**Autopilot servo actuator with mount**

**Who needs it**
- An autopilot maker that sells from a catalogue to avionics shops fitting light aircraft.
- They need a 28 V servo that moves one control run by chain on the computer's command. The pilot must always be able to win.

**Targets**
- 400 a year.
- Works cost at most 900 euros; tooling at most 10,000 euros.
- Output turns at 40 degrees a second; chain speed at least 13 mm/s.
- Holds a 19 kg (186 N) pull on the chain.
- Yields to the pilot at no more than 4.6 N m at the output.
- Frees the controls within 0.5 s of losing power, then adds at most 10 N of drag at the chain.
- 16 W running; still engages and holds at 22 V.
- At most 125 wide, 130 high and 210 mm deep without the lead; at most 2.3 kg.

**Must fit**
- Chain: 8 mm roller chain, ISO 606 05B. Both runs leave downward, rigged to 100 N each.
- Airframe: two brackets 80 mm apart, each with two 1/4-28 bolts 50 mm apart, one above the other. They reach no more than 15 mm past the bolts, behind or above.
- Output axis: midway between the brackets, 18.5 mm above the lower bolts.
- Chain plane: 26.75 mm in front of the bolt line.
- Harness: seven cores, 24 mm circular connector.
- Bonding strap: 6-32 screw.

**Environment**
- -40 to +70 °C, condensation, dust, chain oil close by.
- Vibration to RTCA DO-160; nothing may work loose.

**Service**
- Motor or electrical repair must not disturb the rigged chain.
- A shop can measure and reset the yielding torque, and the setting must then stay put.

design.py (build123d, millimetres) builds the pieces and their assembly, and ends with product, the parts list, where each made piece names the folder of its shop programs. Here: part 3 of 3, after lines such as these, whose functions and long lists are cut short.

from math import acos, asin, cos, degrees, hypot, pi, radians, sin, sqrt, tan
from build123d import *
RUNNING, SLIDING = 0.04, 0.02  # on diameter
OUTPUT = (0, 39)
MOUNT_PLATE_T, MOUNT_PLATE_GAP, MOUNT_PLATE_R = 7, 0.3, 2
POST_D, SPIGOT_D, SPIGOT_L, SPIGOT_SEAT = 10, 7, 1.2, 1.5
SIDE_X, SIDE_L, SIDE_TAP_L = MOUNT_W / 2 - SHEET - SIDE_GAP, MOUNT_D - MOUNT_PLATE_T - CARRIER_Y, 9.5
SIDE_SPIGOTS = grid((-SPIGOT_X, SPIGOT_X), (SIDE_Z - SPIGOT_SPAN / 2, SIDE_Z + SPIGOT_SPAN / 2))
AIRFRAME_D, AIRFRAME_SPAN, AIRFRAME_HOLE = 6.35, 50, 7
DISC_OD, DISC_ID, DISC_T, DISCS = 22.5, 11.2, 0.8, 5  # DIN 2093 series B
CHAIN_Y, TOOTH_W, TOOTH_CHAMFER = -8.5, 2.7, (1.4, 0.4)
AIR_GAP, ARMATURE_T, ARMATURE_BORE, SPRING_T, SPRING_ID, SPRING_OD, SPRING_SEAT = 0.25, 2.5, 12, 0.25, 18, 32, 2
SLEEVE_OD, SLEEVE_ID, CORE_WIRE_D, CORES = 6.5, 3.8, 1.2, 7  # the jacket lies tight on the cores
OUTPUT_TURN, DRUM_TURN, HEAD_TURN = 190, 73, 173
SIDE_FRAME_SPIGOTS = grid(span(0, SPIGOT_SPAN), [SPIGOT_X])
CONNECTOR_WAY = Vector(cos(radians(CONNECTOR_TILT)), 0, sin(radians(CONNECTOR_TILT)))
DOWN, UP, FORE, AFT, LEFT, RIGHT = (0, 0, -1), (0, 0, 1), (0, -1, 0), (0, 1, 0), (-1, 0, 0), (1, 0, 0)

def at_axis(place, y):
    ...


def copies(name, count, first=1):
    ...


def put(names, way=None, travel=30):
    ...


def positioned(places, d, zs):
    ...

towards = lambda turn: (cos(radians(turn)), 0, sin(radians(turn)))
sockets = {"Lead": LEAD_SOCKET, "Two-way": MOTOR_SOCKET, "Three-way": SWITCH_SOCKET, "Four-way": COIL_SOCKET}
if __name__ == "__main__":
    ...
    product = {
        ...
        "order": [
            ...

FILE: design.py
            {"group": "gearmotor", "steps": [
                # Motor and gearhead come as one unit, with the sun on the motor's shaft; put in two steps
                put(["Gearhead case-1", "Gearhead output-1", "Gearhead sun-1"]), put(["Motor stator-1", "Motor rotor-1"], AFT),
                put("Motor flange-1", FORE), put(copies("Motor screw", 4), FORE), put("Thermal switch-1", LEFT), put("Switch clip-1", LEFT, 40)]},
            put("@gearmotor", AFT, 85), put(copies("Flange screw", 4), AFT),
            {"group": "lid", "steps": [put("Lid-1"), put(copies("Anchor nut", 2), DOWN)]},
            put("@lid", UP), put(copies("Cover screw", 4), UP),
            put("Top plate-1", UP), put("Lobe bracket-1", UP), put(copies("Bolt washer", 2), UP), put(copies("Top bolt", 2), UP), put("Lobe screw-1", FORE), put("Lobe nut-1", AFT, 10),
            # The lead is built and tested on the bench, with its plug, which goes ahead of it through the lid's slot and the head's window.
            {"group": "lead", "steps": [
                put("Lead sleeve-1"), {"put": ["Lead boot-1"], "in_place": "threaded"}, put("Grommet-1", DOWN, 80),
                # The connector is bought in parts and built onto the cores; put in one step
                put(["Receptacle-1", *copies("Contact", CORES), "Backshell-1", "Clamp bar-1", *copies("Clamp screw", 2)], -CONNECTOR_WAY, 15)]},
            put("@lead", UP, 80),
            put("Lead clip-1", DOWN, 15), put("Wire clip-1", AFT, 15), put(copies("Cover screw", 2, 5), AFT),
            put([f"{name} plug-1" for name in sockets], DOWN, 10),
            {"group": "can", "steps": [put("Case-1"), put("Case floor-1", DOWN)]},
            put("@can", DOWN, 100), put(copies("Cover screw", 2, 7), LEFT), put(copies("Cover screw", 2, 9), RIGHT),
            {"group": "mount", "steps": [
                put("Mount plate-1"), put(copies("Side frame", 2), FORE), put(copies("Frame screw", 4, 11), AFT),
                {"group": "shaft", "steps": [
                    put("Output shaft-1"), put("Output wheel-1", AFT), put("Wheel pin-1", towards(OUTPUT_TURN), 40),
                    put(["Output bearing outer-2", "Output bearing inner-2"], AFT), put(["Output bearing outer-1", "Output bearing inner-1"], FORE, 40)]},
                put("@shaft", FORE), put("Bearing carrier-1", FORE, 40), put(copies("Frame screw", 4, 15), FORE),
                {"group": "flange", "steps": [put("Backing flange-1"), put("Friction washer-1", FORE)]},
                put("@flange", FORE), put("Flange pin-1", towards(OUTPUT_TURN)),
                {"group": "drum", "steps": [put("Sprocket drum-1"), put("Drum bush-1", AFT), put("Notched ring-1", FORE)]},
                put("@drum", FORE),
                {"group": "cup", "steps": [put("Pressure cup-1"), put("Friction washer-2", AFT)]},
                put("@cup", FORE), *[put(name, FORE) for name in (*copies("Disc spring", DISCS), "Thrust washer-1", "Adjusting screw-1")],
                {"put": ["Locking wire-1"], "in_place": "tied"},
                put("Mount housing-1", FORE, 75), put(copies("Guard washer", 3), FORE), put([*copies("Guard post", 2), "Guard screw-1"], FORE)]},
            put("@mount", FORE, 40), put(copies("Joining screw", 3), AFT, 125), put(copies("Hole plug", 3), AFT, 10),
        ],
        "show": [
            {"move": {"output": 180}, "seconds": 4.5, "steady": True}, {"move": {"output": 145}, "seconds": 0.9, "steady": True},
            {"move": {"slip": 45}, "seconds": 0.8}, {"move": {"release": AIR_GAP}, "seconds": 0.3},
        ],
        "tolerances": {
            "Side frame": positioned(SIDE_FRAME_SPIGOTS, SPIGOT_D - RUNNING, (SPIGOT_L / 2, SIDE_L + 1.5 * SPIGOT_L)),
            "Mount plate": positioned(SIDE_SPIGOTS, SPIGOT_D, [MOUNT_PLATE_T - SPIGOT_L]),
            "Bearing carrier": positioned(SIDE_SPIGOTS, SPIGOT_D, [SPIGOT_L]),
        },
        "stands": False, "mounted": copies("Side frame", 2),
        "spec": {"grams": 1800, "volts": 28, "watts": 16, "mates": [[frame, f"holes {AIRFRAME_SPAN}"] for frame in copies("Side frame", 2)],
                 "loads": [{"joint": "output", "newton_metres": 4.6}, {"on": "Sprocket drum-1", "newtons": 425, "way": list(DOWN), "at": at_axis(OUTPUT, CHAIN_Y)}]},
    }
